## Background
Amateur observers want a 203 mm reflecting telescope that one person can take out by car, set up in a dark field and use standing or on a chair. The product is a Dobsonian: a Newtonian telescope pushed by hand on a simple floor-standing mount. It is sold complete, with a finder and two eyepieces.

## Goals
- Pack the tube to 950 mm or less, with a base no more than 600 mm across.
- Set up in five minutes, without tools.
- Cover 0 to 90 degrees in altitude and the full circle in azimuth.
- Move with 3 to 15 N at the steering point anywhere in the sky, and stay where it is left.
- Put the eyepiece 1,000 to 1,350 mm above the ground when the tube is vertical.
- Give at least 35 mm of focus travel and hold a 0.5 kg eyepiece without slipping.
- Let the user look through the finder without craning at high altitudes.
- Keep at least three spare eyepieces within reach.

## Constraints
- 3,000 telescopes a year.
- Factory cost aim: 280 euros, optics included.
- Total mass 28 kg at most, carried as two loads of no more than 15 kg each.
- The primary mirror is chosen: 203 mm across, 1,200 mm focal length, 25 mm thick at its centre, 2.1 kg.
- Eyepieces have 31.75 mm or 50.8 mm barrels. Both sizes must reach focus.
- The finder, with a 50 mm objective lens, fits the common dovetail shoe, 32 mm across the foot's base.
- Use is outdoors at night, from -10 to 30 °C, with heavy dew.
- The user must be able to align the mirrors.

**Design reasoning**

**A light path longer than the car allows**

The mirror sets the first problem. Its focus lies 1,200 mm away. If I turn the light sideways and bring it out 254 mm from the tube's axis, 946 mm remain between the primary and the flat mirror. With a cell behind and a rim in front, the tube is 1,133 mm long, so a one-piece tube can't meet 950 mm.

A truss of loose poles would pack smallest, but it means sorting poles and clamps in the dark, which costs the five minutes. I choose a lower tube and an upper cage that slides on three captive struts. The stroke is 299 mm, so the tube closes to 834 mm.

The struts are 25 x 2 mm aluminium tube. The cage weighs about 43 N and steering adds 15 N. Over the 315 mm between guide and socket, three struts held at both ends bend by 58 x 315³ / (36 x 69,000 x 9,628) = 0.08 mm. Tubes of 16 x 1 mm would bend by 0.55 mm, which the mirrors' alignment would notice. I put the struts at 0 and ±145 degrees round the tube. At ±120 degrees the clamp screws, which reach 174 mm from the axis, would stand 151 mm to the side, and the base's panels are at 147 mm.

Each guide has 0.5 mm of play, which a T-screw takes up. A sprung 6 mm ball drops into a ring groove at working length, so the struts need no clocking. The ball leaves the groove at 30 degrees under 26 N, so three hold 3 x 26 x tan 30° = 45 N without any friction. That only just carries the cage; grease friction should bring it to about 70 N, to be tested. The T-screws do the real holding.

**Mirrors held without strain**

At 254 mm from focus the light cone is 254 x 203 / 1,200 = 43 mm wide. A 47 mm flat leaves a little for the edge of the field and blocks only 23% of the aperture's width. A taller focuser would need a bigger flat.

The primary stands on three cork pads on a cast carrier. The rubber clips are screwed down on spacers and stay 0.5 mm above the glass, however tight the screws are. Three thumb screws pull the carrier against springs and three more lock it. A spring gives 70,000 x 1.4⁴ / (8 x 8.6³ x 4) = 13 N/mm. The three push with 139 N at mid-travel and 60 N at the forward end, against about 25 N of mirror and carrier. The flat hangs on four 0.5 mm steel vanes, pulled taut from outside the shell.

**Focusing by friction**

A rack and pinion has backlash, which shows at high power. Instead a 4 mm shaft presses on a flat on the drawtube and rolls it along four small ball bearings. One turn moves it 12.6 mm. At f/5.9 sharp focus is about 0.04 mm deep each way, which is 0.5 mm at the rim of the 47 mm knob, so fingers can find it. Travel is 40 mm. It carries the eyepiece's shoulder from 227 to 267 mm from the axis, either side of the image. A 31.75 mm adapter and a 50.8 mm extension tube hold their eyepieces at the same height.

**A base that is mostly friction**

The cost aim decides the base. Cast arms and ball races would spend money that the optics need, and a free-running race would also let the tube drift. I use 18 mm melamine-faced MDF with banded edges: two discs, two side panels and a front panel that ties them together. The boards come to 0.016 m³, or 12 kg at 750 kg/m³, and fittings bring the base to about 12.9 kg. The carrying handle is therefore loaded with 127 N.

In azimuth, three PTFE pads at 220 mm radius carry about 22 kg. At a friction of 0.08 they resist with 22 x 9.81 x 0.08 x 0.22 = 3.8 Nm. The steering knob is 449 mm from the altitude axis, so it needs 8.5 N at the horizon. The feet stand at 243 mm radius, which puts the tipping line 121 mm from the centre: 25 x 9.81 x 0.121 = 30 Nm holds the telescope down, while 15 N at the top of a vertical tube tips with 20 Nm. At 75 degrees, though, the knob needs 8.5 / cos 75° = 33 N, which 1.09 m up tips with 36 Nm: the telescope can fall before it turns. Each side panel therefore carries a steering knob on a 100 mm aluminium post, 278 mm from the azimuth axis and 540 mm above the ground. There 3.8 / 0.278 = 13.7 N turns the rocker at any altitude, and tips with only 7.4 Nm. A yellow label beside the cage's knob says not to push it sideways above 55 degrees; whoever does so all the same can still tip the telescope. That hazard stays open: the knob needs a neck that gives way sideways above 15 N and below 30 / 1.11 = 27 N, which the model lacks.

In altitude, two 124 mm plastic hubs slide on four acetal supports. Hubs and supports have 1 degree of draft in opposite directions, so they touch along a line. A 12 kg tube gives about 2 Nm of friction. One side handle squeezes a felt pad between hub and panel to add more, and a thrust bearing lets it turn with the tube without changing its setting. The other locks to its hub through a steel spacer and can't pinch its panel. Their studs also keep the tube from lifting out. The lower shell is 1 mm steel and the cage 0.8 mm, which helps to balance the cage.

The altitude axis is 660 mm above the ground, which puts the eyepiece at 1,190 mm with the tube vertical.

**What 3,000 a year pays for**

- Rings, mirror carrier, focuser body, saddle and finder bracket are die-cast aluminium, with draft, walls mostly of 2.5 to 4.5 mm, and machined seats and threads.
- Strut guides, finder shoe and spider hub are sawn from extrusions and drilled, which saves casting dies.
- Shells are cut flat, rolled and seamed. A rolled shell is never quite round, so the castings' spigots get 0.6 mm of play.
- Barrels, collars, metal knobs and the posts of the base's knobs are turned, and most are anodised. Hubs, grips, feet and the carrying handle are injection moulded, with steel nuts or bolts moulded in where the side handles screw on.
- Optics, bearings, screws, ball knobs, the finder's spring plunger, the rubber bumper and the warning label are bought.

The base goes together first: pads and feet on the ground disc, then the rocker, then the pivot. The strut ring, guides and hubs go on the lower shell, and the complete mirror cell, with the rear ring, enters from behind. The cage is built with its spider, focuser and struts. The struts pass through the guides before their end stops go in. The tube is lowered onto its supports, and the handles, finder and eyepiece follow.

**Check against the brief**

- Packed tube: met, 834 mm. Base: met, 588 mm across its steering knobs.
- Five minutes without tools: to be tested. Every setting-up screw turns by hand.
- Altitude: met, from 23.5 degrees below the horizon to 91.2 degrees, where the rear ring lands on the bumper. Azimuth: met, no stop.
- Steering force: not shown. In azimuth the base's knobs need 13.7 N at any altitude, and pass 15 N if the pads' friction rises above 0.088; the cage's knob passes 15 N above about 55 degrees. In altitude the tube can be up to 2 Nm out of balance, so the tension handle must be lightly on to stay above 3 N: with 3.4 to 4.7 Nm of friction in all, the push lies between 3 and 15 N both ways. Before release the pads' friction must be measured, from rest and in the cold, and the pads moved inward if it is too high. The balance must be worked out with a 0.5 kg eyepiece, which alone pulls with 0.5 x 9.81 x 0.53 = 2.6 Nm at the horizon.
- Staying where it is left: to be tested. Pad friction holds it in azimuth; in altitude it relies on the tension handle.
- Eyepiece height: met, 1,190 mm.
- Focus travel: met, 40 mm. Both barrel sizes reach focus: met.
- Holding 0.5 kg: to be tested. It depends on how the pressure screws are set; a lock screw backs them up.
- Finder: met, a prism turns its eyepiece 90 degrees. I have assumed 30 degree flanks and a 10 mm height for the dovetail; both must be checked on a bought foot.
- Spare eyepieces: met, three holes and an open-fronted notch in the tray.
- Mass: the program's 22.8 kg is the usual figure for such a telescope, but my tally for this one is about 25 kg. That is inside 28 kg, with the base near 12.9 kg and the tube near 12.4 kg; to be weighed.
- Mirror alignment: met, three screws at each mirror. The primary's turn by hand; the secondary's need a hex key, and its centre screw a screwdriver.
- Dew and cold: to be tested. The board edges hidden in joints and the drilled holes are unsealed, and must be sealed before assembly.
- Cost: not costed; parts, tooling and labour must be added up against the 280 euros before release. Board, friction bearings and extrusions serve it.

Some weak spots are still to be mended. The T-screws bear directly on the struts and will mark them; they need soft tips. The latches must stay greased; how long the grease lasts has to be tried. Hard tightening of the focus lock marks the drawtube and can overload its upper bearings; it needs a soft tip too, and a limit on its force worked out from the bearings' rating. The felt pads have no lead-in when the tube is lowered between the panels; their edges must be bevelled.

The worst is a hazard: the cage has no buffer and must be lowered by hand, and if it slips, its 43 N can crush a finger between socket and strut ring. Before release it needs a brake that holds it at any height with the T-screws loose. That need is missed, and the model has no such brake. Sprung pads could sit in the guides' spare threads, opposite the latches. On greased struts, at a friction of 0.1 on the pad and on the wall behind the strut, each would have to press with 43 / (3 x 2 x 0.1) = 72 N, where a latch spring gives 26 N. The spring, the pad's material, the effect of the latches' grease and the push that then raises the cage have to be worked out and tried.

design.py (build123d, millimetres) builds the pieces and their assembly, and ends with product, the parts list, where each made piece names the folder of its shop programs. Its other words: bodies: what moves as one, the first standing still; joins: how the copies of a body hold; joints: a tree, each at 0 in the pose drawn; stops: copies that meet at the end of a range; couples: gears, screws, belts and cables; followers: pushed along until they touch; springs: their two ends; order: each copy with the way it comes from, and how far; show: about six seconds of the product at work; yearly: how many are made in a year; spec: the ratings, loads, sizes and flows of such a product; turn: leaves its place by turning. Part 1 of 3:

FILE: design.py
"""Collapsible 203 mm f/5.9 Dobsonian telescope."""
import math
from collections import namedtuple

from build123d import *


PITCH = {3: 0.5, 4: 0.7, 5: 0.8, 6: 1, 8: 1.25, 10: 1, 22: 1, 24: 1}  # from M10 up the made threads are fine
UP = (Align.CENTER, Align.CENTER, Align.MIN)
DOWN = (Align.CENTER, Align.CENTER, Align.MAX)
FLIP = Rot(180, 0, 0)

# Base
BOARD, EDGING = 18, 1
DISC_R, FOOT_H, DISC_GAP = 263, 28, 2
DECK = FOOT_H + 2 * BOARD + DISC_GAP
FOOT_R, FOOT_ANGLES, FOOT_FLOOR = 243, (97, 217, 337), 22
PAD_R, PAD_D, PAD_T, PAD_SINK = 220, 25, 4, 8.4
SLEEVE_D, SLEEVE_L = 16, 2 * BOARD + DISC_GAP + 1.2  # longer than the two discs, so the bolt can't bind them
INSIDE, AXIS_H = 147, 594  # half the room between the side panels; altitude axis over the deck
CROWN_R, CROWN_FROM, CROWN_TO, TOE, HEEL = 94, -11, 153, -172, 170
FRONT_X, FRONT_H, SCALLOP_R, SCALLOP_DEPTH = -160, 387, 165, 29
PANEL_SCREWS = [34 + 141.5 * i for i in range(3)]
SIDE_FLOOR_SCREWS, FRONT_FLOOR_SCREWS, FLOOR_SINK = (-110, 0, 110), (-75, 75), 3
HUB_R, HUB_Y, HUB_SCREW_X, SUPPORT_R, SUPPORT_X, SUPPORT_L = 62, INSIDE - 1.7, 43, 14, 54, 18
SUPPORT_H = AXIS_H - math.sqrt((HUB_R + SUPPORT_R) ** 2 - SUPPORT_X**2)
HANDLE_H, HANDLE_L, HANDLE_W, HANDLE_OUT, HANDLE_ARCH, HANDLE_BOLT, HANDLE_SEAT = 116, 169, 23, 51, 35, 73, 22
TRAY_H, TRAY_W, TRAY_OUT, TRAY_LIP, TRAY_T = 326, 206, 42, 19, 1.2
TRAY_HOLES = [(-82, 22.5, 32.4), (-41, 22.5, 32.4), (13, 32.5, 51.5), (74, 22.5, 32.4)]  # across, out, diameter
TRAY_SCREWS, TRAY_SCREW_DROP = (-70, 0, 70), 12
BUMPER_H, BUMPER_L, BUMPER_SEAT = 127, 20, 5.6  # the rear ring lands on it just past the zenith
BASE_KNOB_H, BASE_POST_L, BASE_POST_D = AXIS_H - 120, 100, 20  # far enough out for 15 N to turn the rocker, inside a 600 mm base
GRIP_L, GRIP_FLOOR, GRIP_PLAY = 92, 3, 0.5
BUSH_D, KEEPER_L, HUB_SKIN, HUB_NUT_H = 14, 4, 3, 10
SPACER_L = GRIP_PLAY + BOARD + INSIDE - HUB_Y + HUB_SKIN  # seats on the hub's nut, so the second grip can't pinch its panel
THRUST_H, THRUST_R, THRUST_BALL = 9, 8.5, 4.762  # thrust ball bearing 51100

# Optical tube: stations along its axis from the altitude axis, angles from its upper side
ALTITUDE = 30.5
SHELL_R = 119
LOWER_T, CAGE_T, SEAM = 1, 0.8, 105  # the heavier lower shell balances the cage
RING_R, RING_BORE, RING_H, SPIGOT_L, RING_WALL = 121.5, 113.7, 16, 15, 3.5
LOWER_SPIGOT, CAGE_SPIGOT = (SHELL_R - t - 0.3 for t in (LOWER_T, CAGE_T))  # play for a casting in a rolled shell
REAR_END, MOUTH, CAGE_END, RIM_AT, RIM_H = -478, 107, 441, 621, 34
LOWER_SCREWS, CAGE_SCREWS, SCREW_IN = range(30, 390, 60), range(0, 360, 60), 6
STRUT_R, STRUT_D, STRUT_WALL, LUG_R = 140, 25, 2, 23
STRUTS = {0: -90, 145: 90, 215: 90}  # angle of each strut: the side that its latch is on
GUIDE_L, GUIDE_SCREW_Y, GUIDE_W, GUIDE_RIDGE, CLAMP_IN, LATCH_IN = 46, 21, 26, 22, 12, 28
GUIDE_END = MOUTH - RING_H - GUIDE_L
SOCKET_L, SOCKET_FLOOR, CAGE_WEB, STRUT_KNOB_H = 35, 3, RING_H, 7
STRUT_KNOB_L = CAGE_WEB + SOCKET_FLOOR + 10
STRUT_L = CAGE_END - SOCKET_FLOOR - GUIDE_END
STROKE = CAGE_END - SOCKET_L - MOUTH
DETENT_R, DETENT_DEPTH, LIGHT_DEPTH, DETENT_STEP, STRUT_LEAD = 2.5, 0.5, 0.3, 50, 0.5  # ring grooves, which the ball leaves at 30 degrees
BALL_D, CAP_NOSE, CAP_DEPTH = 6, 13.2, 20
BALL_AT = STRUT_D / 2 + math.sqrt((BALL_D / 2) ** 2 - DETENT_R**2 + (DETENT_R - DETENT_DEPTH) ** 2)
LATCH_SPRING = dict(wire=0.9, outer=5.8, active_coils=9, free_length=21, fitted_length=16.1)  # 26 N: the three greased latches hold 70 N
STEER_ANGLE, STEER_NECK = -90, 19
WARNING_ANGLE, WARNING_AT, WARNING_L, WARNING_W, WARNING_T = -106, 486, 28, 40, 0.2  # on the cage's shell, beside the steering knob

# Mirrors
APERTURE, FOCAL_LENGTH, MIRROR_T, MINOR_AXIS, FLAT_T = 203, 1200, 25, 47, 8
SAGITTA = APERTURE**2 / 16 / FOCAL_LENGTH
FOCUS_AT, FOCUS_ANGLE, FOCUS_R = 530, -60, 251
MIRROR_BACK = FOCUS_AT + FOCUS_R + 3 - FOCAL_LENGTH - MIRROR_T  # the image lies 3 above the adapter
CORK_T, CORK_R, CARRIER_T, CARRIER_BOSS, POST_H, POST_R, CLIP_SCREW_Y = 2, 62, 4, 10, 23, 105.8, 8
CELL_R, CELL_ANGLES, LOCK_TURN, FLANGE_TOP, VENT_D = 93, (0, 120, 240), 20, 13, 60
CELL_TRAVEL, LOCK_PAD, TILT_WASHER = 2, 11.5, 1.6  # the carrier lands on the rear ring before a tilt screw can reach the glass
CLIP_H, CLIP_GAP, CLIP_PLAY, CLIP_SPACER_D = 10, 0.5, 0.2, 6  # the caps are screwed down on spacers, and the clips stand clear of the glass
CLIP_UNDER = CORK_T + MIRROR_T + SAGITTA + CLIP_GAP - POST_H
TILT_SPRING = dict(wire=1.4, outer=10, active_coils=4, free_length=15.5, fitted_length=12)
SPIDER_AT, SPIDER_FACE, SPIDER_L, SPIDER_D, TILT_R = 604, 613, 28, 38, 13
FIN_R, FIN_T, FIN_SETBACK, RIVET_R, RIVET_D = 27.5, 4, 5, 23.5, 2.5
VANE_T, VANE_ROOT, VANE_TIP, VANE_RIVETS, STUD_RIVET_R = 0.5, 19.5, 104, (-12, -2), 99.5
FLAT_OFFSET, TAPE_D, TAPE_T = 1.8, 30, 1.1  # the flat is set toward the primary and away from the focuser, on foam tape
HOLDER_D, FLAT_SLANT, HOLDER_SLANT = 35, FLAT_T * math.sqrt(2), (FLAT_T + TAPE_T) * math.sqrt(2)
HOLDER_TOP = SPIDER_FACE - SPIDER_L - TILT_SPRING["fitted_length"] - FOCUS_AT

# Focuser: heights from the tube's axis
SADDLE_L, SADDLE_W, SADDLE_T, SADDLE_SCREW_X, SADDLE_SCREW_ANGLE, PORT_R = 106, 104, 5, 45, 20, 33
BODY_AT, BODY_H, BODY_R, BODY_BORE, BODY_FOOT_R, BODY_FOOT_H, REGISTER_R, REGISTER_H = 130, 46, 40, 59.2, 48.5, 9, 42, 6.5
DRAW_AT, DRAW_D, DRAW_L, DRAW_FLAT, DRAW_THREAD = 114, 58, 86, 28, 56
FOCUS_IN, FOCUS_OUT = DRAW_AT + DRAW_L - BODY_AT - BODY_H, 16
SHAFT_D, SHAFT_L, SHAFT_H, CHEEK_X, BLOCK_FACE = 4, 93, 21, 24, 42
SHAFT_Y, SHAFT_FLOAT = DRAW_FLAT + SHAFT_D / 2, 0.35  # the shaft floats in the body and rests on the drawtube's flat
PRESS_L, PRESS_H, PRESS_T, PRESS_Y, LOCK_RISE = 38, 28, 4, SHAFT_Y + 0.5, 9
PRESS_SCREWS = [(0, 0), (-16, -9), (16, -9), (-16, 10), (16, 10)]
STOP_H = BODY_AT + SHAFT_H - PRESS_H / 2 - FOCUS_OUT - 2.75 - DRAW_AT
ROLLER_BORE, ROLLER_D, ROLLER_W, ROLLER_ANGLES, ROLLER_ROWS = 3, 8, 4, (45, 135), (14, 37)  # a row each side of the shaft
ROLLER_R, SHIM_D, SHIM_T = (DRAW_D + ROLLER_D) / 2, 6, 1
ROLLER_SEAT = ROLLER_W / 2 + SHIM_T
KNOB_D, KNOB_T, KNOB_X, KNOB_GRIP, KNOB_RIBS = 44, 12.5, 47.5, 1.5, 48
COLLAR_H, COLLAR_SCREWS, ADAPTER_SCREWS = 15, (199, 79), (250, 10)
ADAPTER_H = FOCUS_R - DRAW_AT - DRAW_L - COLLAR_H
BIG_BARREL, SMALL_BARREL = 50.8, 31.75  # 2 inch and 1.25 inch eyepiece standards
EXTENSION_D, FILTER_THREAD, FILTER_PITCH = 60, 28.5, 0.6  # M28.5 x 0.6, the 1.25 inch filter standard
Eyepiece = namedtuple("Eyepiece", "body cap lens_d lens_l eye sunk focus field")  # sunk: the eye lens under the top of the cap; focus: the field stop under the lenses
LOW_POWER, HIGH_POWER = Eyepiece(39, 5, 25, 21, 19, 7, 17, 22), Eyepiece(10, 3, 12, 9, 8, 1.5, 7, 9)
CAP_THREAD, CAP_SPIGOT = 30, 5

# Finder
FINDER_ANGLE, FINDER_R, SHOE_AT, SHOE_L, SHOE_FLOOR, SHOE_H, SHOE_SCREWS = -20, 219, 543, 44, 132, 10, (-11, 11)
DOVETAIL_W, DOVETAIL_ANGLE, DOVETAIL_PLAY, DOVETAIL_L = 16, 30, 0.3, 34
STOP_PIN_D, STOP_PIN_L, STOP_PIN_SUNK = 3, 12, 7  # closes the shoe's lower end, so the finder's weight seats it
BRACKET_R, BRACKET_FRONT, BRACKET_REAR, STALK_L, STALK_T = 32.5, -40, 31, 32, 13
ADJUST_X, ADJUST_R, ADJUSTERS, PLUNGER_ANGLE, PLUNGER_STROKE, O_RING_X = 24, 34, (30, 110), -122, 3, -34
FINDER_H = FINDER_R - SHOE_FLOOR
FINDER_D, FINDER_TAIL, FINDER_L, FINDER_FLOOR, NOSE_D, NOSE_L = 54, 502, 113, 6, 24, 5.5
DEW_AT, DEW_L, DEW_D, LOCK_RING_L, OBJECTIVE_IN = 598, 50, 60, 8, 30
PRISM_TURN, PRISM_LEG, PRISM_W, HOUSING_HALF, HOUSING_W, PRISM_LIFT, COVER_SCREW_Y = -52, 32, 26, 22, 43, 1.5, 17
OCULAR_L, COVER_T = 38, 1.5
OCULAR_LENS_IN, OCULAR_LENS_L, RETICLE_IN = 24, 11, 9  # the reticle lies in the focus of both lenses

Drilled = namedtuple("Drilled", "at d depth thread sink", defaults=(0, 0))  # thread: its length; sink: across the countersink


def radial(angle, r, z=0):
    """A place round the z axis, whose own z points outward and whose x points down."""
    return Rot(0, 0, angle) * Pos(r, 0, z) * Rot(0, 90, 0)


def polar(angle, r, z=0):
    return Rot(0, 0, angle) * Pos(r, 0, z)


def tan(angle):
    return math.tan(math.radians(angle))


def lathed(*outline):
    """A round body from corners: (diameter, z), or (diameter, z, radius) for a rounded one."""
    with BuildPart() as body:
        with BuildSketch(Plane.XZ) as section:
            Polygon(*[(d / 2, z) for d, z, *_ in outline], align=None)
            for d, z, radius in [corner for corner in outline if len(corner) == 3]:
                fillet(section.vertices().sort_by_distance((d / 2, z))[0], radius)
        revolve(axis=Axis.Z)
    return body.part


def drill(holes):
    """Cuts drilled, tapped and countersunk holes into the piece that is being built."""
    for hole in holes:
        core = hole.d - PITCH[hole.d] if hole.thread else hole.d
        mouth = [(hole.sink, 1), (hole.sink, 0), (hole.d, (hole.d - hole.sink) / 2)] if hole.sink else [(hole.d, 1)]
        thread = [(hole.d, -hole.thread), (core, -hole.thread)] if hole.thread else []
        add(hole.at * lathed((0, 1), *mouth, *thread, (core, -hole.depth), (0, -hole.depth - 0.3 * core)), mode=Mode.SUBTRACT)


def boss(d, height, draft=1.5, *tip_radius):
    """A round boss or core that narrows from z = 0 to height."""
    return lathed((0, 0), (d, 0), (d - 2 * abs(height) * tan(draft), height, *tip_radius), (0, height))


def shell_room(r=SHELL_R):
    """The inside of the tube, seen from a piece that sits on it with z outward."""
    with BuildPart() as room:
        Cylinder(r, 400, rotation=(0, 90, 0))
    return room.part


def washer(bore, outside, thickness):
    return lathed((bore, 0), (outside, 0), (outside, thickness), (bore, thickness))


def spring(sizes):
    return washer(sizes["outer"] - 2 * sizes["wire"], sizes["outer"], sizes["fitted_length"])


# Base

FLOOR_SCREWS = [(x, s * (INSIDE + BOARD / 2)) for s in (-1, 1) for x in SIDE_FLOOR_SCREWS] + [(FRONT_X, y) for y in FRONT_FLOOR_SCREWS]
GROUND_PILOTS = [Drilled(polar(a, r, BOARD), d, BOARD + 1) for r, d in ((PAD_R, 2.1), (FOOT_R, 3.5)) for a in FOOT_ANGLES]
SIDE_HOLES = {6.5: [(FRONT_X, h) for h in PANEL_SCREWS] + [(s * SUPPORT_X, SUPPORT_H) for s in (-1, 1)] + [(0, BASE_KNOB_H)], BUSH_D + 2: [(0, AXIS_H)]}
SIDE_PILOTS = [Drilled(Pos(x, 0, BOARD / 2) * Rot(90, 0, 0), 4.2, 40) for x in SIDE_FLOOR_SCREWS]
FRONT_HOLES = {8.5: [(0, HANDLE_H + s * HANDLE_BOLT) for s in (-1, 1)], 2.5: [(x, TRAY_H - TRAY_SCREW_DROP) for x in TRAY_SCREWS]}
FRONT_PILOTS = [Drilled(Pos(x, 0, BOARD / 2) * Rot(90, 0, 0), 4.2, 40) for x in FRONT_FLOOR_SCREWS] + [
    Drilled(Pos(s * INSIDE, h, BOARD / 2) * Rot(0, s * 90, 0), 4.2, 37) for s in (-1, 1) for h in PANEL_SCREWS] + [Drilled(Pos(0, BUMPER_H) * FLIP, 3.5, 14.5)]


def make_ground_disc():
    with BuildPart() as disc:
        Cylinder(DISC_R, BOARD, align=UP)
        Hole(SLEEVE_D / 2)
        with Locations(*[polar(a, PAD_R, BOARD) for a in FOOT_ANGLES]):
            Hole(PAD_D / 2 + 0.2, PAD_T - DISC_GAP)
        drill(GROUND_PILOTS)
    return disc.part


def make_turntable():
    with BuildPart() as disc:
        Cylinder(DISC_R, BOARD, align=UP)
        Hole(SLEEVE_D / 2 + 0.25)
        with Locations(*FLOOR_SCREWS):
            Hole(3.25)
            Hole(7.5, FLOOR_SINK)
    return disc.part


def side_outline():
    with BuildSketch() as outline:
        with BuildLine():
            crown = CenterArc((0, AXIS_H), CROWN_R, CROWN_FROM, CROWN_TO - CROWN_FROM)
            TangentArc(crown @ 1, (TOE, 0), tangent=crown % 1)
            TangentArc(crown @ 0, (HEEL, 0), tangent=-(crown % 0))
            Line((TOE, 0), (HEEL, 0))
        make_face()
    return outline.sketch


def make_side_panel():
    with BuildPart() as panel:
        extrude(side_outline(), BOARD, dir=(0, 0, 1))
        for d, places in SIDE_HOLES.items():
            with Locations(*places):
                Hole(d / 2)
        drill(SIDE_PILOTS)
    return panel.part


def make_side_edging():
    with BuildPart() as edging:
        with BuildSketch():
            add(side_outline())
            offset(amount=EDGING, kind=Kind.INTERSECTION)
            add(side_outline(), mode=Mode.SUBTRACT)
            Rectangle(4 * HEEL, 10, align=(Align.CENTER, Align.MAX), mode=Mode.SUBTRACT)
        extrude(amount=BOARD, dir=(0, 0, 1))
    return edging.part


def front_outline(grow=0):
    with BuildSketch() as outline:
        Rectangle(2 * INSIDE, FRONT_H + grow, align=(Align.CENTER, Align.MIN))
        with Locations((0, FRONT_H - SCALLOP_DEPTH + SCALLOP_R)):
            Circle(SCALLOP_R - grow, mode=Mode.SUBTRACT)
    return outline.sketch


def make_front_panel():
    with BuildPart() as panel:
        extrude(front_outline(), BOARD)
        for d, places in FRONT_HOLES.items():
            with Locations(*places):
                Hole(d / 2)
        drill(FRONT_PILOTS)
    return panel.part


def make_front_edging():
    with BuildPart() as edging:
        extrude(front_outline(EDGING) - front_outline(), BOARD)
    return edging.part


def make_foot():
    return lathed((23, 0), (28, 0), (22.5, -FOOT_H + 1), (21, -FOOT_H), (17.5, -FOOT_H), (17, -FOOT_FLOOR - 1), (15, -FOOT_FLOOR), (5.6, -FOOT_FLOOR), (5.1, 0),
                  (9.6, 0), (10.4, 3 - FOOT_FLOOR, 0.8), (19.4, 3 - FOOT_FLOOR, 0.8))


def make_azimuth_pad():
    return lathed((3.4, 0), (PAD_D, 0), (PAD_D, PAD_T - 0.5), (PAD_D - 1, PAD_T), (PAD_SINK, PAD_T), (3.4, PAD_T - (PAD_SINK - 3.4) / 2))


def make_pivot_sleeve():
    d = SLEEVE_D + 0.1
    return lathed((10.5, 0), (d - 1, 0), (d, 0.5), (d, SLEEVE_L - 0.5), (d - 1, SLEEVE_L), (10.5, SLEEVE_L))


def make_altitude_support():
    with BuildPart() as support:
        add(boss(2 * SUPPORT_R + 0.06, SUPPORT_L, 1))
        add(Pos(0, 0, SUPPORT_L) * boss(22, 3.5 - SUPPORT_L, 1, 1), mode=Mode.SUBTRACT)
        add(Pos(0, 0, 3.5) * boss(15.5, 5, 1))
        with BuildSketch(Plane.XY.offset(8.5)):
            RegularPolygon(5.15, 6, major_radius=False)  # traps the nut
        extrude(amount=-5, taper=0.7, mode=Mode.SUBTRACT)
        add(boss(6.6, 3.5, 1), mode=Mode.SUBTRACT)
    return support.part


def handle_arch():
    with BuildPart() as arch:
        with BuildSketch(Plane.YZ):
            Polygon((-53.5, 0), (53.5, 0), (52, HANDLE_ARCH - 11), (41, HANDLE_ARCH), (-41, HANDLE_ARCH), (-52, HANDLE_ARCH - 11), align=None)
        extrude(amount=HANDLE_W, both=True)
    return arch.part


def handle_profile():
    end = HANDLE_L / 2 + 1
    with BuildSketch(Plane.YZ) as profile:
        Polygon((-end, 0), (end, 0), (end, 27), (50, HANDLE_OUT), (-50, HANDLE_OUT), (-end, 27), align=None)
    return profile.sketch


def handle_channel():
    with BuildPart() as channel:
        with BuildSketch():
            RectangleRounded(HANDLE_W - 6, 131, 1)
        extrude(amount=HANDLE_OUT, taper=1)
        extrude(Pos(0, 0, -4) * handle_profile(), HANDLE_W, both=True, mode=Mode.INTERSECT)
        with GridLocations(0, 2 * HANDLE_BOLT, 1, 2):
            add(boss(19.4, HANDLE_OUT, -0.7), mode=Mode.SUBTRACT)
    return channel.part


def make_carry_handle():
    with BuildPart() as rib:
        with BuildSketch(Plane.XY.offset(HANDLE_ARCH)):
            Rectangle(HANDLE_W - 0.2, 2)
        extrude(amount=HANDLE_OUT - HANDLE_ARCH + 1, taper=1)
        with BuildSketch(Plane.XZ):
            with Locations((0, HANDLE_OUT + 0.7)):
                RectangleRounded(HANDLE_W - 0.2, HANDLE_OUT, 3.5, align=(Align.CENTER, Align.MAX))
        extrude(amount=2, both=True, mode=Mode.INTERSECT)
    with BuildPart() as handle:
        with BuildSketch():
            RectangleRounded(HANDLE_W, HANDLE_L, 10)
        extrude(amount=HANDLE_OUT, taper=1)
        extrude(handle_profile(), HANDLE_W, both=True, mode=Mode.INTERSECT)
        fillet([e for e in handle.edges() if e.bounding_box().min.Z > 27 and abs(e.center().X) > 1 and e.length > 5 and e.bounding_box().size.Y > 2], 3)
        with GridLocations(0, 8.5, 1, 10):
            add(rib.part)
        add([handle_arch(), handle_channel()], mode=Mode.SUBTRACT)
        for s in (-1, 1):
            with Locations((0, s * HANDLE_BOLT)):
                add([boss(16, HANDLE_SEAT - 4, 1), Pos(0, 0, HANDLE_OUT) * boss(16, HANDLE_SEAT - HANDLE_OUT, 1)], mode=Mode.SUBTRACT)
                add(Pos(0, 0, HANDLE_SEAT) * boss(9, -4, 1), mode=Mode.SUBTRACT)
    return handle.part


def make_eyepiece_tray():
    with BuildPart() as tray:
        with BuildSketch(Plane.YZ) as section:
            Polygon((0, 0), (0, TRAY_OUT), (-TRAY_T, TRAY_OUT), (-TRAY_T, TRAY_T), (-TRAY_LIP, TRAY_T), (-TRAY_LIP, 0), align=None)
            fillet(section.vertices().sort_by_distance((0, 0))[0], 2 * TRAY_T)
            fillet(section.vertices().sort_by_distance((-TRAY_T, TRAY_T))[0], TRAY_T)
        extrude(amount=TRAY_W / 2, both=True)
        for x, out, d in TRAY_HOLES:
            with Locations(Pos(x, 0, out) * Rot(90, 0, 0)):
                Hole(d / 2, 2)
        fillet(tray.edges().filter_by(Axis.Y).group_by(Axis.Z)[-1] + tray.edges().filter_by(Axis.Z).group_by(Axis.Y)[0], 2)
        with Locations(*[(x, -TRAY_SCREW_DROP) for x in TRAY_SCREWS]):
            Hole(2, 2)
    return tray.part


def grip_bolt():
    return Pos(0, 0, GRIP_FLOOR) * make_bolt(10, 45, 16, 6.4)

def make_side_grip():
    with BuildPart() as grip:
        add(lathed((10, 0), (23, 0), (24.5, 1), (28, GRIP_L), (21, GRIP_L), (17.5, 14), (15, 12.5), (0, 12.5), (0, GRIP_FLOOR), (10, GRIP_FLOOR)))
        for angle in range(0, 360, 45):
            add(polar(angle + 22.5, 14.6) * Rot(0, 0.8, 0) * Pos(0, 0, -1) * boss(6, GRIP_L + 2, 0), mode=Mode.SUBTRACT)  # flutes
        add(grip_bolt(), mode=Mode.SUBTRACT)
    return grip.part


def threaded_bush(length):
    return lathed((10, 0), (BUSH_D - 0.6, 0), (BUSH_D, 0.3), (BUSH_D, length - 0.3), (BUSH_D - 0.6, length), (10, length))


def make_threaded_washer():  # keeps the thrust bearing on the tension grip
    return threaded_bush(KEEPER_L)


def make_grip_spacer():
    return threaded_bush(SPACER_L)


def make_base_post():
    d, top = BASE_POST_D, BASE_POST_L
    with BuildPart() as post:
        add(lathed((0, 0), (d - 1, 0), (d, 0.5), (d, top - 1), (d - 2, top), (4.7, top), (4.7, top + 1.5), (6, top + 1.5), (6, top + 9.4), (4.8, top + 10), (0, top + 10)))
        drill([Drilled(FLIP, 6, 16, 14)])
    return post.part


# Lower tube and cage

HUB_BOSS_L = HUB_Y - SHELL_R


def hub_room():
    return lathed((0, -3), (2 * HUB_R - 6, -3, 1.5), (2 * HUB_R - 4, -60), (0, -60))


def hub_nut():
    return Pos(0, 0, -HUB_SKIN) * FLIP * make_flange_nut(bore=False)

def make_altitude_hub():
    with BuildPart() as hub:
        add(boss(2 * HUB_R, -60, -1))
        add(hub_room(), mode=Mode.SUBTRACT)
        add(Pos(0, 0, -HUB_SKIN) * boss(28, -HUB_NUT_H - HUB_SKIN, 11))
        with Locations(*[(s * HUB_SCREW_X, 0, -3) for s in (-1, 1)]):
            add(boss(11, -HUB_BOSS_L, 1))
        with BuildSketch(Plane.XY.offset(-3)):
            with PolarLocations(35.5, 6, 30):
                Rectangle(49, 2)
        extrude(amount=-10, taper=1)
        add(Pos(0, 0, -HUB_Y) * shell_room(), mode=Mode.SUBTRACT)
        with Locations(*[(s * HUB_SCREW_X, 0, -HUB_BOSS_L - 1) for s in (-1, 1)]):
            add(boss(4, 23, 0.5), mode=Mode.SUBTRACT)
        add([boss(BUSH_D + 0.6, -HUB_SKIN, 1), Pos(0, 0, -HUB_NUT_H - 2 * HUB_SKIN) * boss(11.2, HUB_SKIN, 1)], mode=Mode.SUBTRACT)
        add(hub_nut(), mode=Mode.SUBTRACT)
    return hub.part


LOWER_SHELL = (REAR_END + RING_H, MOUTH - RING_H)
CAGE_SHELL = (CAGE_END + RING_H, RIM_AT)
SPIDER_ANGLES = [FOCUS_ANGLE + 90 * i for i in range(4)]
LOWER_SHELL_HOLES = [(a, z, 4.5) for z in (LOWER_SHELL[0] + SCREW_IN, LOWER_SHELL[1] - SCREW_IN) for a in LOWER_SCREWS] + [
    (a, s * HUB_SCREW_X, 5.4) for a in (-90, 90) for s in (-1, 1)]
SADDLE_HOLES = [(FOCUS_ANGLE + s * SADDLE_SCREW_ANGLE, FOCUS_AT + t * SADDLE_SCREW_X, 4.5) for s in (-1, 1) for t in (-1, 1)]
SHOE_HOLES = [(FINDER_ANGLE, SHOE_AT + x, 4.5) for x in SHOE_SCREWS]
CAGE_SHELL_HOLES = [(a, z, 4.5) for z in (CAGE_SHELL[0] + SCREW_IN, RIM_AT - 5) for a in CAGE_SCREWS] + [
    (a, SPIDER_AT, 7.5) for a in SPIDER_ANGLES] + SADDLE_HOLES + SHOE_HOLES + [(FOCUS_ANGLE, FOCUS_AT, 2 * PORT_R)]


def rolled_shell(ends, thickness, holes):
    middle = SHELL_R - thickness / 2
    with BuildPart() as shell:
        add(Rot(0, 0, SEAM) * washer(2 * (SHELL_R - thickness), 2 * SHELL_R, ends[1] - ends[0]))
        for angle, z, d in holes:
            with BuildSketch(Plane(radial(angle, SHELL_R + 1, z - ends[0]))):
                Circle(d / 2) if d < 10 else Ellipse(d / 2, middle * math.sin(d / 2 / middle))  # round in the flat
            extrude(amount=-10, mode=Mode.SUBTRACT)
    return shell.part


def make_lower_shell():
    return rolled_shell(LOWER_SHELL, LOWER_T, LOWER_SHELL_HOLES)


def make_cage_shell():
    return rolled_shell(CAGE_SHELL, CAGE_T, CAGE_SHELL_HOLES)


def make_knob_warning():
    with BuildPart() as label:
        with BuildSketch(Plane.XY.offset(100)):
            RectangleRounded(WARNING_L, WARNING_W, 2)
        extrude(amount=30)
        add(shell_room(SHELL_R + WARNING_T), mode=Mode.INTERSECT)
        add(shell_room(), mode=Mode.SUBTRACT)
    return label.part


def spigot_screws(angles, z):
    return [Drilled(radial(a, SHELL_R, z), 4, 9, 7) for a in angles]


def spigot(r):
    """The outline of a ring's spigot, outside and bore, from the shoulder on z = 0."""
    return [(2 * r, 0), (2 * r - 0.4, SPIGOT_L - 1), (2 * r - 1.6, SPIGOT_L), (2 * RING_BORE + 0.8, SPIGOT_L), (2 * RING_BORE, 0)]


def lug_outline(wall=0):
    """A ring with three lugs, whose flanks are tangent to it."""
    ring, tip = RING_R - wall, LUG_R - wall
    flank = math.degrees(math.acos((RING_R - LUG_R) / STRUT_R))
    with BuildSketch() as outline:
        Circle(ring)
        for a in STRUTS:
            centre = polar(a, STRUT_R).position
            with Locations(centre):
                Circle(tip)
            corners = [polar(a - flank, ring).position, centre + polar(a - flank, tip).position, centre + polar(a + flank, tip).position, polar(a + flank, ring).position]
            Polygon(*[(p.X, p.Y) for p in corners], align=None)
    return outline.sketch


def lug_pockets():
    corner = 1.5
    with BuildSketch() as pockets:
        add(lug_outline(RING_WALL + corner))
        Circle(SHELL_R - 0.4 + corner, mode=Mode.SUBTRACT)
        offset(amount=corner)
    return pockets.sketch


def lug_core(depth):
    with BuildPart() as core:
        extrude(lug_pockets(), depth, taper=2.8)
        fillet(core.edges().group_by(Axis.Z)[-1 if depth > 0 else 0], 0.6)
    return core.part


def lug_ring(spigot_r, hole, web):
    """The casting, whose lugs are hollow but for a web with its upper face on z = web."""
    with BuildPart() as ring:
        extrude(Pos(0, 0, RING_H) * lug_outline(), -RING_H, taper=1.5)
        if web < RING_H:
            add(Pos(0, 0, RING_H) * lug_core(web - RING_H), mode=Mode.SUBTRACT)
        else:
            add(lug_core(web - RING_WALL), mode=Mode.SUBTRACT)
            with Locations(*[polar(a, STRUT_R, web - RING_WALL) for a in STRUTS]):
                add(boss(hole + 8, RING_WALL - web, 2))
        add(lathed((0, 0), (2 * RING_BORE + 0.8, 0), (2 * RING_BORE, RING_H), (0, RING_H)), mode=Mode.SUBTRACT)
        add(Pos(0, 0, RING_H) * lathed(*spigot(spigot_r)))
        with Locations(*[polar(a, STRUT_R, web) for a in STRUTS]):
            add(boss(hole, -web, -2.8), mode=Mode.SUBTRACT)
    return ring.part


GUIDE_SEATS = [polar(a, STRUT_R) * Pos(0, s * GUIDE_SCREW_Y) for a in STRUTS for s in (-1, 1)]
STRUT_RING_HOLES = spigot_screws(LOWER_SCREWS, RING_H + SCREW_IN) + [Drilled(p * Pos(0, 0, 5) * FLIP, 5.5, 12) for p in GUIDE_SEATS]
STEER_SEAT = radial(STEER_ANGLE, RING_R - 0.55, RING_H / 2) * Rot(0, 1.5, 0)  # a flat that leans with the draft
CAGE_RING_HOLES = spigot_screws(CAGE_SCREWS, RING_H + SCREW_IN) + [Drilled(STEER_SEAT, 6, 12, 9.5)]


def make_strut_ring(drilled=True):
    with BuildPart() as ring:
        add(lug_ring(LOWER_SPIGOT, STRUT_D + 1.2, RING_WALL))
        with Locations(*GUIDE_SEATS):
            add(Pos(0, 0, RING_WALL) * boss(13.5, RING_H - RING_WALL, 2))
            add([boss(9.6, 5, 3), Pos(0, 0, RING_H) * boss(5, -9, 3)], mode=Mode.SUBTRACT)
        drill(STRUT_RING_HOLES if drilled else [])
    return ring.part


def make_cage_ring(drilled=True):
    with BuildPart() as ring:
        add(lug_ring(CAGE_SPIGOT, 22.5, CAGE_WEB))
        with Locations(STEER_SEAT):
            Box(RING_H + 4, 30, 2, align=UP, mode=Mode.SUBTRACT)
        drill(CAGE_RING_HOLES if drilled else [])
    return ring.part


RIM_HOLES = spigot_screws(CAGE_SCREWS, 5)


def make_front_rim(drilled=True):
    with BuildPart() as rim:
        add(lathed((2 * RING_R, 0), (2 * CAGE_SPIGOT, 0), (2 * CAGE_SPIGOT - 0.3, 10), (2 * CAGE_SPIGOT - 1.5, 11), (2 * RING_BORE + 0.8, 11), (2 * RING_BORE, 0),
                   (2 * RING_R - 10, -5), (2 * RING_R - 9, -RIM_H), (2 * RING_R - 3, -RIM_H)))
        fillet(rim.edges().group_by(Axis.Z)[0].sort_by(SortBy.RADIUS)[-1], 2)
        drill(RIM_HOLES if drilled else [])
    return rim.part


FLANGE_UNDER = FLANGE_TOP - RING_WALL
LOCK_BOSS = MIRROR_BACK - CORK_T - LOCK_PAD - CELL_TRAVEL - REAR_END - FLANGE_TOP
REAR_RING_HOLES = (spigot_screws(LOWER_SCREWS, RING_H + SCREW_IN) + [Drilled(polar(a, CELL_R, FLANGE_UNDER) * FLIP, 7, 5) for a in CELL_ANGLES]
                   + [Drilled(polar(a + LOCK_TURN, CELL_R, FLANGE_UNDER) * FLIP, 6, LOCK_BOSS + 8, LOCK_BOSS + 6) for a in CELL_ANGLES])


def make_rear_ring(drilled=True):
    with BuildPart() as ring:
        add(lathed((2 * RING_R - 3, 0), (2 * RING_R - 0.8, 1.2), (2 * RING_R, RING_H), *[(d, RING_H + z) for d, z in spigot(LOWER_SPIGOT)], (2 * RING_BORE - 0.4, FLANGE_TOP, 1),
                   (VENT_D, FLANGE_TOP), (VENT_D + 0.4, FLANGE_UNDER), (2 * RING_R - 9, FLANGE_UNDER, 1.5), (2 * RING_R - 8, 0)))
        with Locations(*[polar(a + LOCK_TURN, CELL_R, FLANGE_TOP) for a in CELL_ANGLES]):
            add(boss(12, LOCK_BOSS, 3))
            add(Pos(0, 0, LOCK_BOSS) * boss(4.5, -LOCK_BOSS - 1, 3), mode=Mode.SUBTRACT)
        drill(REAR_RING_HOLES if drilled else [])
    return ring.part


POSTS = [polar(a + 60, POST_R) for a in CELL_ANGLES]
CLIP_SCREWS = [p * Pos(0, s * CLIP_SCREW_Y) for p in POSTS for s in (-1, 1)]
CARRIER_HOLES = [Drilled(polar(a, CELL_R), 6, 14, 12) for a in CELL_ANGLES] + [Drilled(p * Pos(0, 0, POST_H), 3, 11, 9) for p in CLIP_SCREWS]


def make_mirror_carrier(drilled=True):
    with BuildPart() as carrier:
        with BuildSketch() as web:
            Circle(111)
            Circle(66, mode=Mode.SUBTRACT)
            Circle(42)
            with PolarLocations(62, 3):
                Rectangle(50, 20)
            Circle(20, mode=Mode.SUBTRACT)
            fillet(web.vertices().filter_by(lambda v: 35 < math.hypot(v.X, v.Y) < 90), 5)
        extrude(amount=-CARRIER_T, taper=3)
        add(lathed((221.4, -CARRIER_T), (220.8, -CARRIER_BOSS), (215.6, -CARRIER_BOSS), (214.6, -CARRIER_T)))
        with Locations(*[polar(a, CELL_R, -CARRIER_T) for a in CELL_ANGLES]):
            add(boss(12.5, CARRIER_T - CARRIER_BOSS, 3))
            add(Pos(0, 0, CARRIER_T - CARRIER_BOSS) * boss(4.5, 7, 3), mode=Mode.SUBTRACT)
        with Locations(*[polar(a + LOCK_TURN, CELL_R, -CARRIER_T) for a in CELL_ANGLES]):
            add(boss(9, CARRIER_T - LOCK_PAD, 3))
        with BuildSketch():
            with Locations(*POSTS):
                RectangleRounded(7.2, 26, 3)
        extrude(amount=POST_H, taper=1.2)
        drill(CARRIER_HOLES if drilled else [])
    return carrier.part


CLIP_INNER = APERTURE / 2 + CLIP_PLAY - POST_R


def clip_outline(hole=3.4):
    with BuildSketch() as outline:
        with Locations((-1.5, 0)):
            RectangleRounded(12, 26, 2)
        with GridLocations(0, 2 * CLIP_SCREW_Y, 1, 2):
            Circle(hole / 2, mode=Mode.SUBTRACT)
    return outline.sketch


def make_mirror_clip():
    with BuildPart() as clip:
        extrude(clip_outline(CLIP_SPACER_D), CLIP_H)
        with Locations((CLIP_INNER, 0)):
            Box(10, 30, CLIP_UNDER, align=(Align.MAX, Align.CENTER, Align.MIN), mode=Mode.SUBTRACT)
    return clip.part


def make_clip_cap():
    with BuildPart() as cap:
        extrude(clip_outline(), 1)
    return cap.part


def make_cork_pad():
    return boss(18, CORK_T, 0)


def make_friction_pad():
    return washer(30, 90, 2)


# Struts

STRUT_BORE = STRUT_D - 2 * STRUT_WALL
DETENTS = {GUIDE_L - LATCH_IN: DETENT_DEPTH, GUIDE_L - LATCH_IN + DETENT_STEP: LIGHT_DEPTH}  # the light one shortens the tube for a binocular viewer
STRUT_THREADS = [Drilled(end, 22, 14, 12) for end in (Pos(0, 0, STRUT_L), FLIP)]
GUIDE_BORE = STRUT_D + 0.5  # room for drawn tube and for three struts that are not quite parallel; the clamp screws take it up
GUIDE_HOLES = ([Drilled(Pos(0, s * GUIDE_SCREW_Y), 5, 14, 11) for s in (-1, 1)] + [Drilled(radial(0, GUIDE_RIDGE, -CLAMP_IN), 6, 14, 12)]
               + [Drilled(radial(a, GUIDE_W, -LATCH_IN), 10, 19, 17) for a in (-90, 90)])


def make_strut():
    with BuildPart() as strut:
        add(lathed((STRUT_BORE, 0), (STRUT_D - 2 * STRUT_LEAD, 0), (STRUT_D, 3 * STRUT_LEAD), (STRUT_D, STRUT_L), (STRUT_BORE, STRUT_L)))
        for z, depth in DETENTS.items():
            with Locations((0, 0, z)):
                Torus(STRUT_D / 2 + DETENT_R - depth, DETENT_R, mode=Mode.SUBTRACT)
        drill(STRUT_THREADS)
    return strut.part


def guide_section(bore):
    half = [(-16.5, 9), (-8, GUIDE_W), (7.5, GUIDE_W), (15.5, 12), (15.5, 7), (GUIDE_RIDGE, 7)]
    with BuildSketch() as section:
        Polygon(*[(x, -y) for x, y in half], *half[::-1], align=None)
        fillet(section.vertices(), 1.5)
        Circle(bore / 2, mode=Mode.SUBTRACT)
    return section.sketch


def make_strut_guide():
    with BuildPart() as guide:
        extrude(guide_section(GUIDE_BORE), -GUIDE_L)
        drill(GUIDE_HOLES)
    return guide.part


CAP_SEAT, CAP_H, CAP_D, WING_H, WING_T = GUIDE_W - CAP_NOSE, 18, 16, 9, 8


def make_latch_cap(wing=True):
    top = CAP_SEAT + CAP_H
    with BuildPart() as cap:
        add(lathed((6.2, 0), (8.6, 0), (10, 0.7), (10, CAP_SEAT - 2), (8.6, CAP_SEAT - 2), (8.6, CAP_SEAT), (CAP_D, CAP_SEAT), (CAP_D, top - 1), (CAP_D - 2, top),
                   (0, top), (0, CAP_DEPTH), (6.2, CAP_DEPTH)))
        if wing:
            with Locations(*[(0, s * (WING_T + CAP_D) / 2, top) for s in (-1, 1)]):
                Box(CAP_D, CAP_D, WING_H, align=DOWN, mode=Mode.SUBTRACT)
    return cap.part


def plug_thread(length):
    return [(0, -length), (20.6, -length), (22, 0.7 - length), (22, -2), (20.6, -2), (20.6, 0)]


def make_end_stop():
    return lathed(*plug_thread(10), (29, 0), (29, 4.5), (28, 5), (0, 5))


def knob_outline():
    with BuildSketch() as outline:
        RegularPolygon(13.5, 8, major_radius=False, rotation=22.5)
    return outline.sketch


def make_strut_knob(flats=True):
    with BuildPart() as knob:
        add(lathed(*plug_thread(STRUT_KNOB_L), (29.5, 0), (29.5, STRUT_KNOB_H - 2), (25.5, STRUT_KNOB_H), (0, STRUT_KNOB_H)))
        if flats:
            extrude(knob_outline(), STRUT_KNOB_L, both=True, mode=Mode.INTERSECT)
    return knob.part


SOCKET_BORE = STRUT_D + 0.35


def make_strut_socket(bored=True):
    bore = [(SOCKET_BORE, -SOCKET_L), (SOCKET_BORE, -SOCKET_FLOOR)] if bored else [(SOCKET_BORE - 0.6, -SOCKET_L), (SOCKET_BORE - 1.6, -SOCKET_FLOOR)]
    with BuildPart() as socket:
        add(lathed((22.4, 0), (30, 0), (31, -15, 0.8), (35, -15, 1), (40, -10, 1), (41, 0), (46, 0), (46, -2.5), (45, -15), (30, -SOCKET_L), *bore, (22.7, -SOCKET_FLOOR)))
    return socket.part


def make_knob_neck():
    top = STEER_NECK
    return lathed((0, -7), (4.8, -7), (6, -6.4), (6, -1.5), (4.7, -1.5), (4.7, 0), (15, 0), (19.5, 2), (19.5, top - 1), (18, top), (4.7, top), (4.7, top + 1.5),
                  (6, top + 1.5), (6, top + 9.4), (4.8, top + 10), (0, top + 10))


# Spider

VANE_DROP = SPIDER_AT - SPIDER_FACE
HUB_RIVETS = [polar(a, RIVET_R, VANE_DROP + z) * Rot(-90, 0, 0) for a in range(0, 360, 90) for z in VANE_RIVETS]
HUB_HOLES = ([Drilled(p, RIVET_D + 0.1, FIN_T + 1) for p in HUB_RIVETS] + [Drilled(polar(a, TILT_R), 4.2, SPIDER_L / 2) for a in CELL_ANGLES]
             + [Drilled(polar(a, TILT_R, -SPIDER_L) * FLIP, 4, SPIDER_L / 2 + 4, SPIDER_L / 2 + 2) for a in CELL_ANGLES])
CENTRE_SINK = 5


def spider_section():
    with BuildSketch() as section:
        Circle(SPIDER_D / 2)
        with PolarLocations(0, 4):
            Rectangle(FIN_R, FIN_T, align=(Align.MIN, Align.MAX))
        fillet(section.vertices().filter_by(lambda v: math.hypot(v.X, v.Y) > FIN_R - 1), 0.5)
        Circle(3.5, mode=Mode.SUBTRACT)
    return section.sketch


def make_spider_hub():
    with BuildPart() as hub:
        extrude(spider_section(), -SPIDER_L)
        add(Pos(0, 0, -FIN_SETBACK) * washer(SPIDER_D, 3 * FIN_R, FIN_SETBACK), mode=Mode.SUBTRACT)
        Hole(8, CENTRE_SINK)
        drill(HUB_HOLES)
    return hub.part


VANE_HOLES = [(RIVET_R, z) for z in VANE_RIVETS] + [(STUD_RIVET_R, 0)]


def vane_outline():
    with BuildSketch() as outline:
        Polygon((VANE_ROOT, -17), (VANE_TIP, -4.5), (VANE_TIP, 4.5), (VANE_ROOT, 6.5), align=None)
        fillet(outline.vertices(), 1)
        with Locations(*VANE_HOLES):
            Circle(RIVET_D / 2 + 0.05, mode=Mode.SUBTRACT)
    return outline.sketch


def make_spider_vane():
    with BuildPart() as vane:
        extrude(vane_outline(), VANE_T)
    return vane.part


LAP_L = 5  # the flat reaches this far each way from the rivet


def make_vane_stud(lap=True):
    with BuildPart() as stud:
        add(lathed((0, -LAP_L), (7, -LAP_L), (8, 0.5 - LAP_L), (8, 8), (3.1, 8), (3.1, 9.3), (4, 9.3), (4, 17.5), (3, 18), (0, 18)))
        if lap:
            Box(10, 5, 2 * LAP_L, align=(Align.CENTER, Align.MIN, Align.CENTER), mode=Mode.SUBTRACT)
            drill([Drilled(Rot(-90, 0, 0), RIVET_D + 0.1, 5)])
    return stud.part


def make_spider_nut():
    return lathed((4, -9), (7, -9), (7, 0), (15, 0), (15, 10.5), (14, 11), (0, 11), (0, 4), (3.3, 3), (3.3, 1), (4, 1))


HOLDER_HOLES = [Drilled(Pos(0, 0, HOLDER_TOP), 6, 16, 13)]


def make_secondary_holder():
    with BuildPart() as holder:
        with Locations((0, 0, HOLDER_TOP)):
            Cylinder(HOLDER_D / 2, 60, align=DOWN)
        split(bisect_by=Plane((0, 0, HOLDER_SLANT), z_dir=(-1, 0, 1)))
        drill(HOLDER_HOLES)
    return holder.part


# Focuser

SADDLE_SEATS = [Rot(s * SADDLE_SCREW_ANGLE, 0, 0) * Pos(t * SADDLE_SCREW_X, 0, SHELL_R + SADDLE_T) for s in (-1, 1) for t in (-1, 1)]
FOOT_SCREWS, FOOT_SCREW_H, REGISTER_TOP = (-118, 2, 122), 3.5, BODY_AT + REGISTER_H - 0.5
DIMPLES = [radial(a, REGISTER_R - 0.2, BODY_AT + FOOT_SCREW_H) for a in FOOT_SCREWS]  # for the points of the body's set screws
SADDLE_DRILLED = [Drilled(p, 4.5, SADDLE_T + 1, sink=9) for p in SADDLE_SEATS] + [Drilled(p, 1.5, 1.5, sink=3) for p in DIMPLES]


def saddle_room():
    return lathed((0, 100), (2 * BODY_FOOT_R - 5, 100), (2 * BODY_FOOT_R - 7, BODY_AT - 3.5, 1.5), (2 * REGISTER_R - 7, BODY_AT - 3.5),
                  (2 * REGISTER_R - 8, BODY_AT + 1.5, 1.5), (2 * PORT_R + 0.4, BODY_AT + 1.5), (2 * PORT_R, REGISTER_TOP), (0, REGISTER_TOP))


def make_saddle(drilled=True):
    with BuildPart() as saddle:
        with BuildSketch(Plane.XY.offset(100)):
            RectangleRounded(SADDLE_L + 1, SADDLE_W + 1, 4)
        extrude(amount=30, taper=3)
        add(shell_room(SHELL_R + SADDLE_T), mode=Mode.INTERSECT)
        add(lathed((0, 100), (2 * BODY_FOOT_R + 3, 100), (2 * BODY_FOOT_R, BODY_AT), (2 * REGISTER_R - 0.2, BODY_AT), (2 * REGISTER_R - 0.6, REGISTER_TOP), (0, REGISTER_TOP)))
        add([shell_room(), saddle_room()], mode=Mode.SUBTRACT)
        drill(SADDLE_DRILLED if drilled else [])
    return saddle.part

ROLLERS = [polar(a, ROLLER_R, z) * Rot(-90 if a < 90 else 90, 0, 0) for a in ROLLER_ANGLES for z in ROLLER_ROWS]
ON_BLOCK = Pos(0, -BLOCK_FACE, SHAFT_H) * Rot(90, 0, 0)
BODY_HOLES = ([Drilled(ON_BLOCK * Pos(x, z), 4, 10, 8.5) for x, z in [*PRESS_SCREWS, (0, LOCK_RISE)]] + [Drilled(p * Pos(0, 0, -ROLLER_SEAT), ROLLER_BORE, 7.5, 6.5) for p in ROLLERS]
              + [Drilled(radial(a, BODY_FOOT_R, FOOT_SCREW_H), 4, 10, 8) for a in FOOT_SCREWS])

def make_focuser_body(machined=True):
    stock = 0 if machined else 0.4
    with BuildPart() as body:
        add(lathed((0, 0), (2 * BODY_FOOT_R, 0), (2 * BODY_FOOT_R - 0.6, BODY_FOOT_H - 1), (2 * BODY_FOOT_R - 2.6, BODY_FOOT_H), (2 * BODY_R + 3, BODY_FOOT_H),
                   (2 * BODY_R, BODY_FOOT_H + 1.5), (2 * BODY_R - 1.4, BODY_H - 3), (2 * BODY_R - 8, BODY_H), (0, BODY_H)))
        with BuildSketch(Plane.XY.offset(BODY_FOOT_H - 2)):
            with Locations((0, -BLOCK_FACE)):
                RectangleRounded(2 * CHEEK_X - 1, 20, 2, align=(Align.CENTER, Align.MIN))
        extrude(amount=32, taper=1)
        with BuildSketch(Plane.XY.offset(BODY_FOOT_H - 2)):
            with Locations(*[polar(a, ROLLER_R + 2.5) * Pos(0, 11 if a < 90 else -11) for a in ROLLER_ANGLES]):
                RectangleRounded(6.4, 21, 1.5)
        extrude(amount=BODY_H - BODY_FOOT_H - 1.5, taper=1)  # pads, through which the rollers' screws go in
        with BuildSketch(Plane.XY.offset(BODY_FOOT_H - 3)):
            with Locations((0, REGISTER_R + 2)):
                Rectangle(60, 10, align=(Align.CENTER, Align.MIN))
        extrude(amount=4, taper=-3, mode=Mode.SUBTRACT)  # a step in the foot, which lets the tap come near the lower rollers
        with BuildPart(mode=Mode.SUBTRACT):
            add(boss(2 * BODY_R - 6.4, BODY_H - 3.5, 1, 1))
            with BuildSketch(Plane.XY.offset(BODY_H - 3)):
                with Locations(*[polar(a, BODY_R - 4.5) for a in ROLLER_ANGLES]):
                    Rectangle(15.4, 17)
            extrude(amount=-BODY_H, taper=1, mode=Mode.SUBTRACT)  # ribs for the rollers
            with BuildSketch():
                with Locations(*[polar(a, ROLLER_R - 1.2) for a in ROLLER_ANGLES]):
                    Rectangle(13, ROLLER_W + 2.1)
            extrude(amount=BODY_H - 3.5, taper=1)
        with BuildSketch(Plane.XY.offset(REGISTER_H - stock)):
            with Locations((0, -28)):
                RectangleRounded(PRESS_L + 1.6, 16.4, 1)
        extrude(amount=SHAFT_H + PRESS_H / 2 + 0.5 - REGISTER_H + stock, taper=1, mode=Mode.SUBTRACT)
        if machined:
            add([boss(2 * REGISTER_R, REGISTER_H, 0), boss(BODY_BORE, BODY_H, 0)], mode=Mode.SUBTRACT)
            with Locations(*[Pos(s * CHEEK_X, -SHAFT_Y, SHAFT_H) * Rot(0, s * 90, 0) for s in (-1, 1)]):
                Cylinder(5, 20, align=UP, mode=Mode.SUBTRACT)
                Hole(SHAFT_D / 2 + SHAFT_FLOAT, 12)
            with Locations(*[p * Pos(0, 0, -ROLLER_SEAT) for p in ROLLERS]):
                Cylinder(SHIM_D / 2 + 0.1, 30, align=UP, mode=Mode.SUBTRACT)  # a flat seat for each roller's shim
            drill(BODY_HOLES)
        else:
            add([boss(2 * REGISTER_R - 0.6, REGISTER_H - stock, 3), boss(BODY_BORE - 0.6, BODY_H, 1)], mode=Mode.SUBTRACT)
    return body.part


DRAW_HOLES = [Drilled(radial(-90, DRAW_FLAT, STOP_H), 3, 7, 5.5)]


def make_drawtube(flat=True):
    with BuildPart() as tube:
        add(lathed((51.2, 10), (48, 10), (48, 0), (DRAW_D - 1, 0), (DRAW_D, 0.5), (DRAW_D, DRAW_L), (DRAW_THREAD - 1.4, DRAW_L), (DRAW_THREAD - 1.4, DRAW_L + 1.5), (DRAW_THREAD, DRAW_L + 1.5),
                   (DRAW_THREAD, DRAW_L + 5.5), (DRAW_THREAD - 1, DRAW_L + 6), (51.2, DRAW_L + 6)))
        if flat:
            with Locations((0, -DRAW_FLAT)):
                Box(30, 5, 2 * DRAW_L + 20, align=(Align.CENTER, Align.MAX, Align.CENTER), mode=Mode.SUBTRACT)
            drill(DRAW_HOLES)
    return tube.part


def shaft_groove():
    return Pos(0, 0, PRESS_Y - SHAFT_Y) * Rot(0, 90, 0) * Pos(0, 0, -PRESS_L) * boss(SHAFT_D, 2 * PRESS_L, 0)


def make_pressure_block():
    with BuildPart() as block:
        with BuildSketch():
            RectangleRounded(PRESS_L, PRESS_H, 1)
        extrude(amount=-PRESS_T, taper=1)
        with BuildSketch():
            with Locations((0, -PRESS_H / 2)):
                Rectangle(14, 3, align=(Align.CENTER, Align.MIN))
        extrude(amount=1.8, taper=1)  # the lip that the stop screw meets
        add([shaft_groove(), Pos(0, LOCK_RISE) * boss(4.8, -PRESS_T, 1)], mode=Mode.SUBTRACT)
    return block.part


def make_focus_shaft():
    return boss(SHAFT_D, SHAFT_L, 0)


KNOB_NECK = KNOB_X - CHEEK_X - 0.3
KNOB_SET = radial(0, 6, -4)
KNOB_HOLES = [Drilled(polar(a, 14.5, KNOB_T), 5, KNOB_T + 1, sink=6.5) for a in range(0, 360, 60)] + [Drilled(KNOB_SET, 3, 6, 5)]


def make_focus_knob(drilled=True):
    with BuildPart() as knob:
        add(lathed((SHAFT_D + 0.02, -KNOB_NECK), (7.5, -KNOB_NECK), (7.5, -8), (12, -8), (12, 0), (KNOB_D - 1, 0), (KNOB_D, 0.5), (KNOB_D, KNOB_T - 0.5), (KNOB_D - 1, KNOB_T),
                   (0, KNOB_T), (0, 1), (SHAFT_D + 0.02, 0)))
        drill(KNOB_HOLES if drilled else [])
    return knob.part


def make_knob_grip():
    with BuildPart() as grip:
        with BuildSketch():
            Circle(KNOB_D / 2 + KNOB_GRIP)
            Circle(KNOB_D / 2 - 0.5, mode=Mode.SUBTRACT)
            with PolarLocations(KNOB_D / 2 + KNOB_GRIP + 0.3, KNOB_RIBS):
                Circle(0.8, mode=Mode.SUBTRACT)
        extrude(amount=KNOB_T - 1.5)
    return grip.part


COLLAR_HOLES = [Drilled(radial(a, 35, 11.2), 4, 13, 11) for a in COLLAR_SCREWS]
ADAPTER_HOLES = [Drilled(radial(a, 20, ADAPTER_H - 8), 4, 7, 5.5) for a in ADAPTER_SCREWS]
EXTENSION_HOLES = [Drilled(radial(a, EXTENSION_D / 2, ADAPTER_H - 8), 4, 8, 6.5) for a in ADAPTER_SCREWS]


def make_collar(drilled=True):
    with BuildPart() as collar:
        add(lathed((DRAW_THREAD, 0), (69, 0), (70, 0.5), (70, COLLAR_H - 1), (68, COLLAR_H), (BIG_BARREL + 1.1, COLLAR_H), (BIG_BARREL + 0.1, COLLAR_H - 0.5), (BIG_BARREL + 0.1, 7.5),
                   (DRAW_THREAD + 0.4, 7.5), (DRAW_THREAD + 0.4, 5.5), (DRAW_THREAD, 5.5)))
        drill(COLLAR_HOLES if drilled else [])
    return collar.part


def make_eyepiece_adapter(drilled=True):
    with BuildPart() as adapter:
        add(lathed((44, -18), (BIG_BARREL - 1, -18), (BIG_BARREL, -17.5), (BIG_BARREL, 0), (64, 0), (64, 2.5), (63, 3), (46, 3), (45, 5), (40, 5), (40, ADAPTER_H - 0.5), (39, ADAPTER_H),
                   (SMALL_BARREL + 1.1, ADAPTER_H), (SMALL_BARREL + 0.1, ADAPTER_H - 0.5), (SMALL_BARREL + 0.1, 2), (44, -4)))
        drill(ADAPTER_HOLES if drilled else [])
    return adapter.part
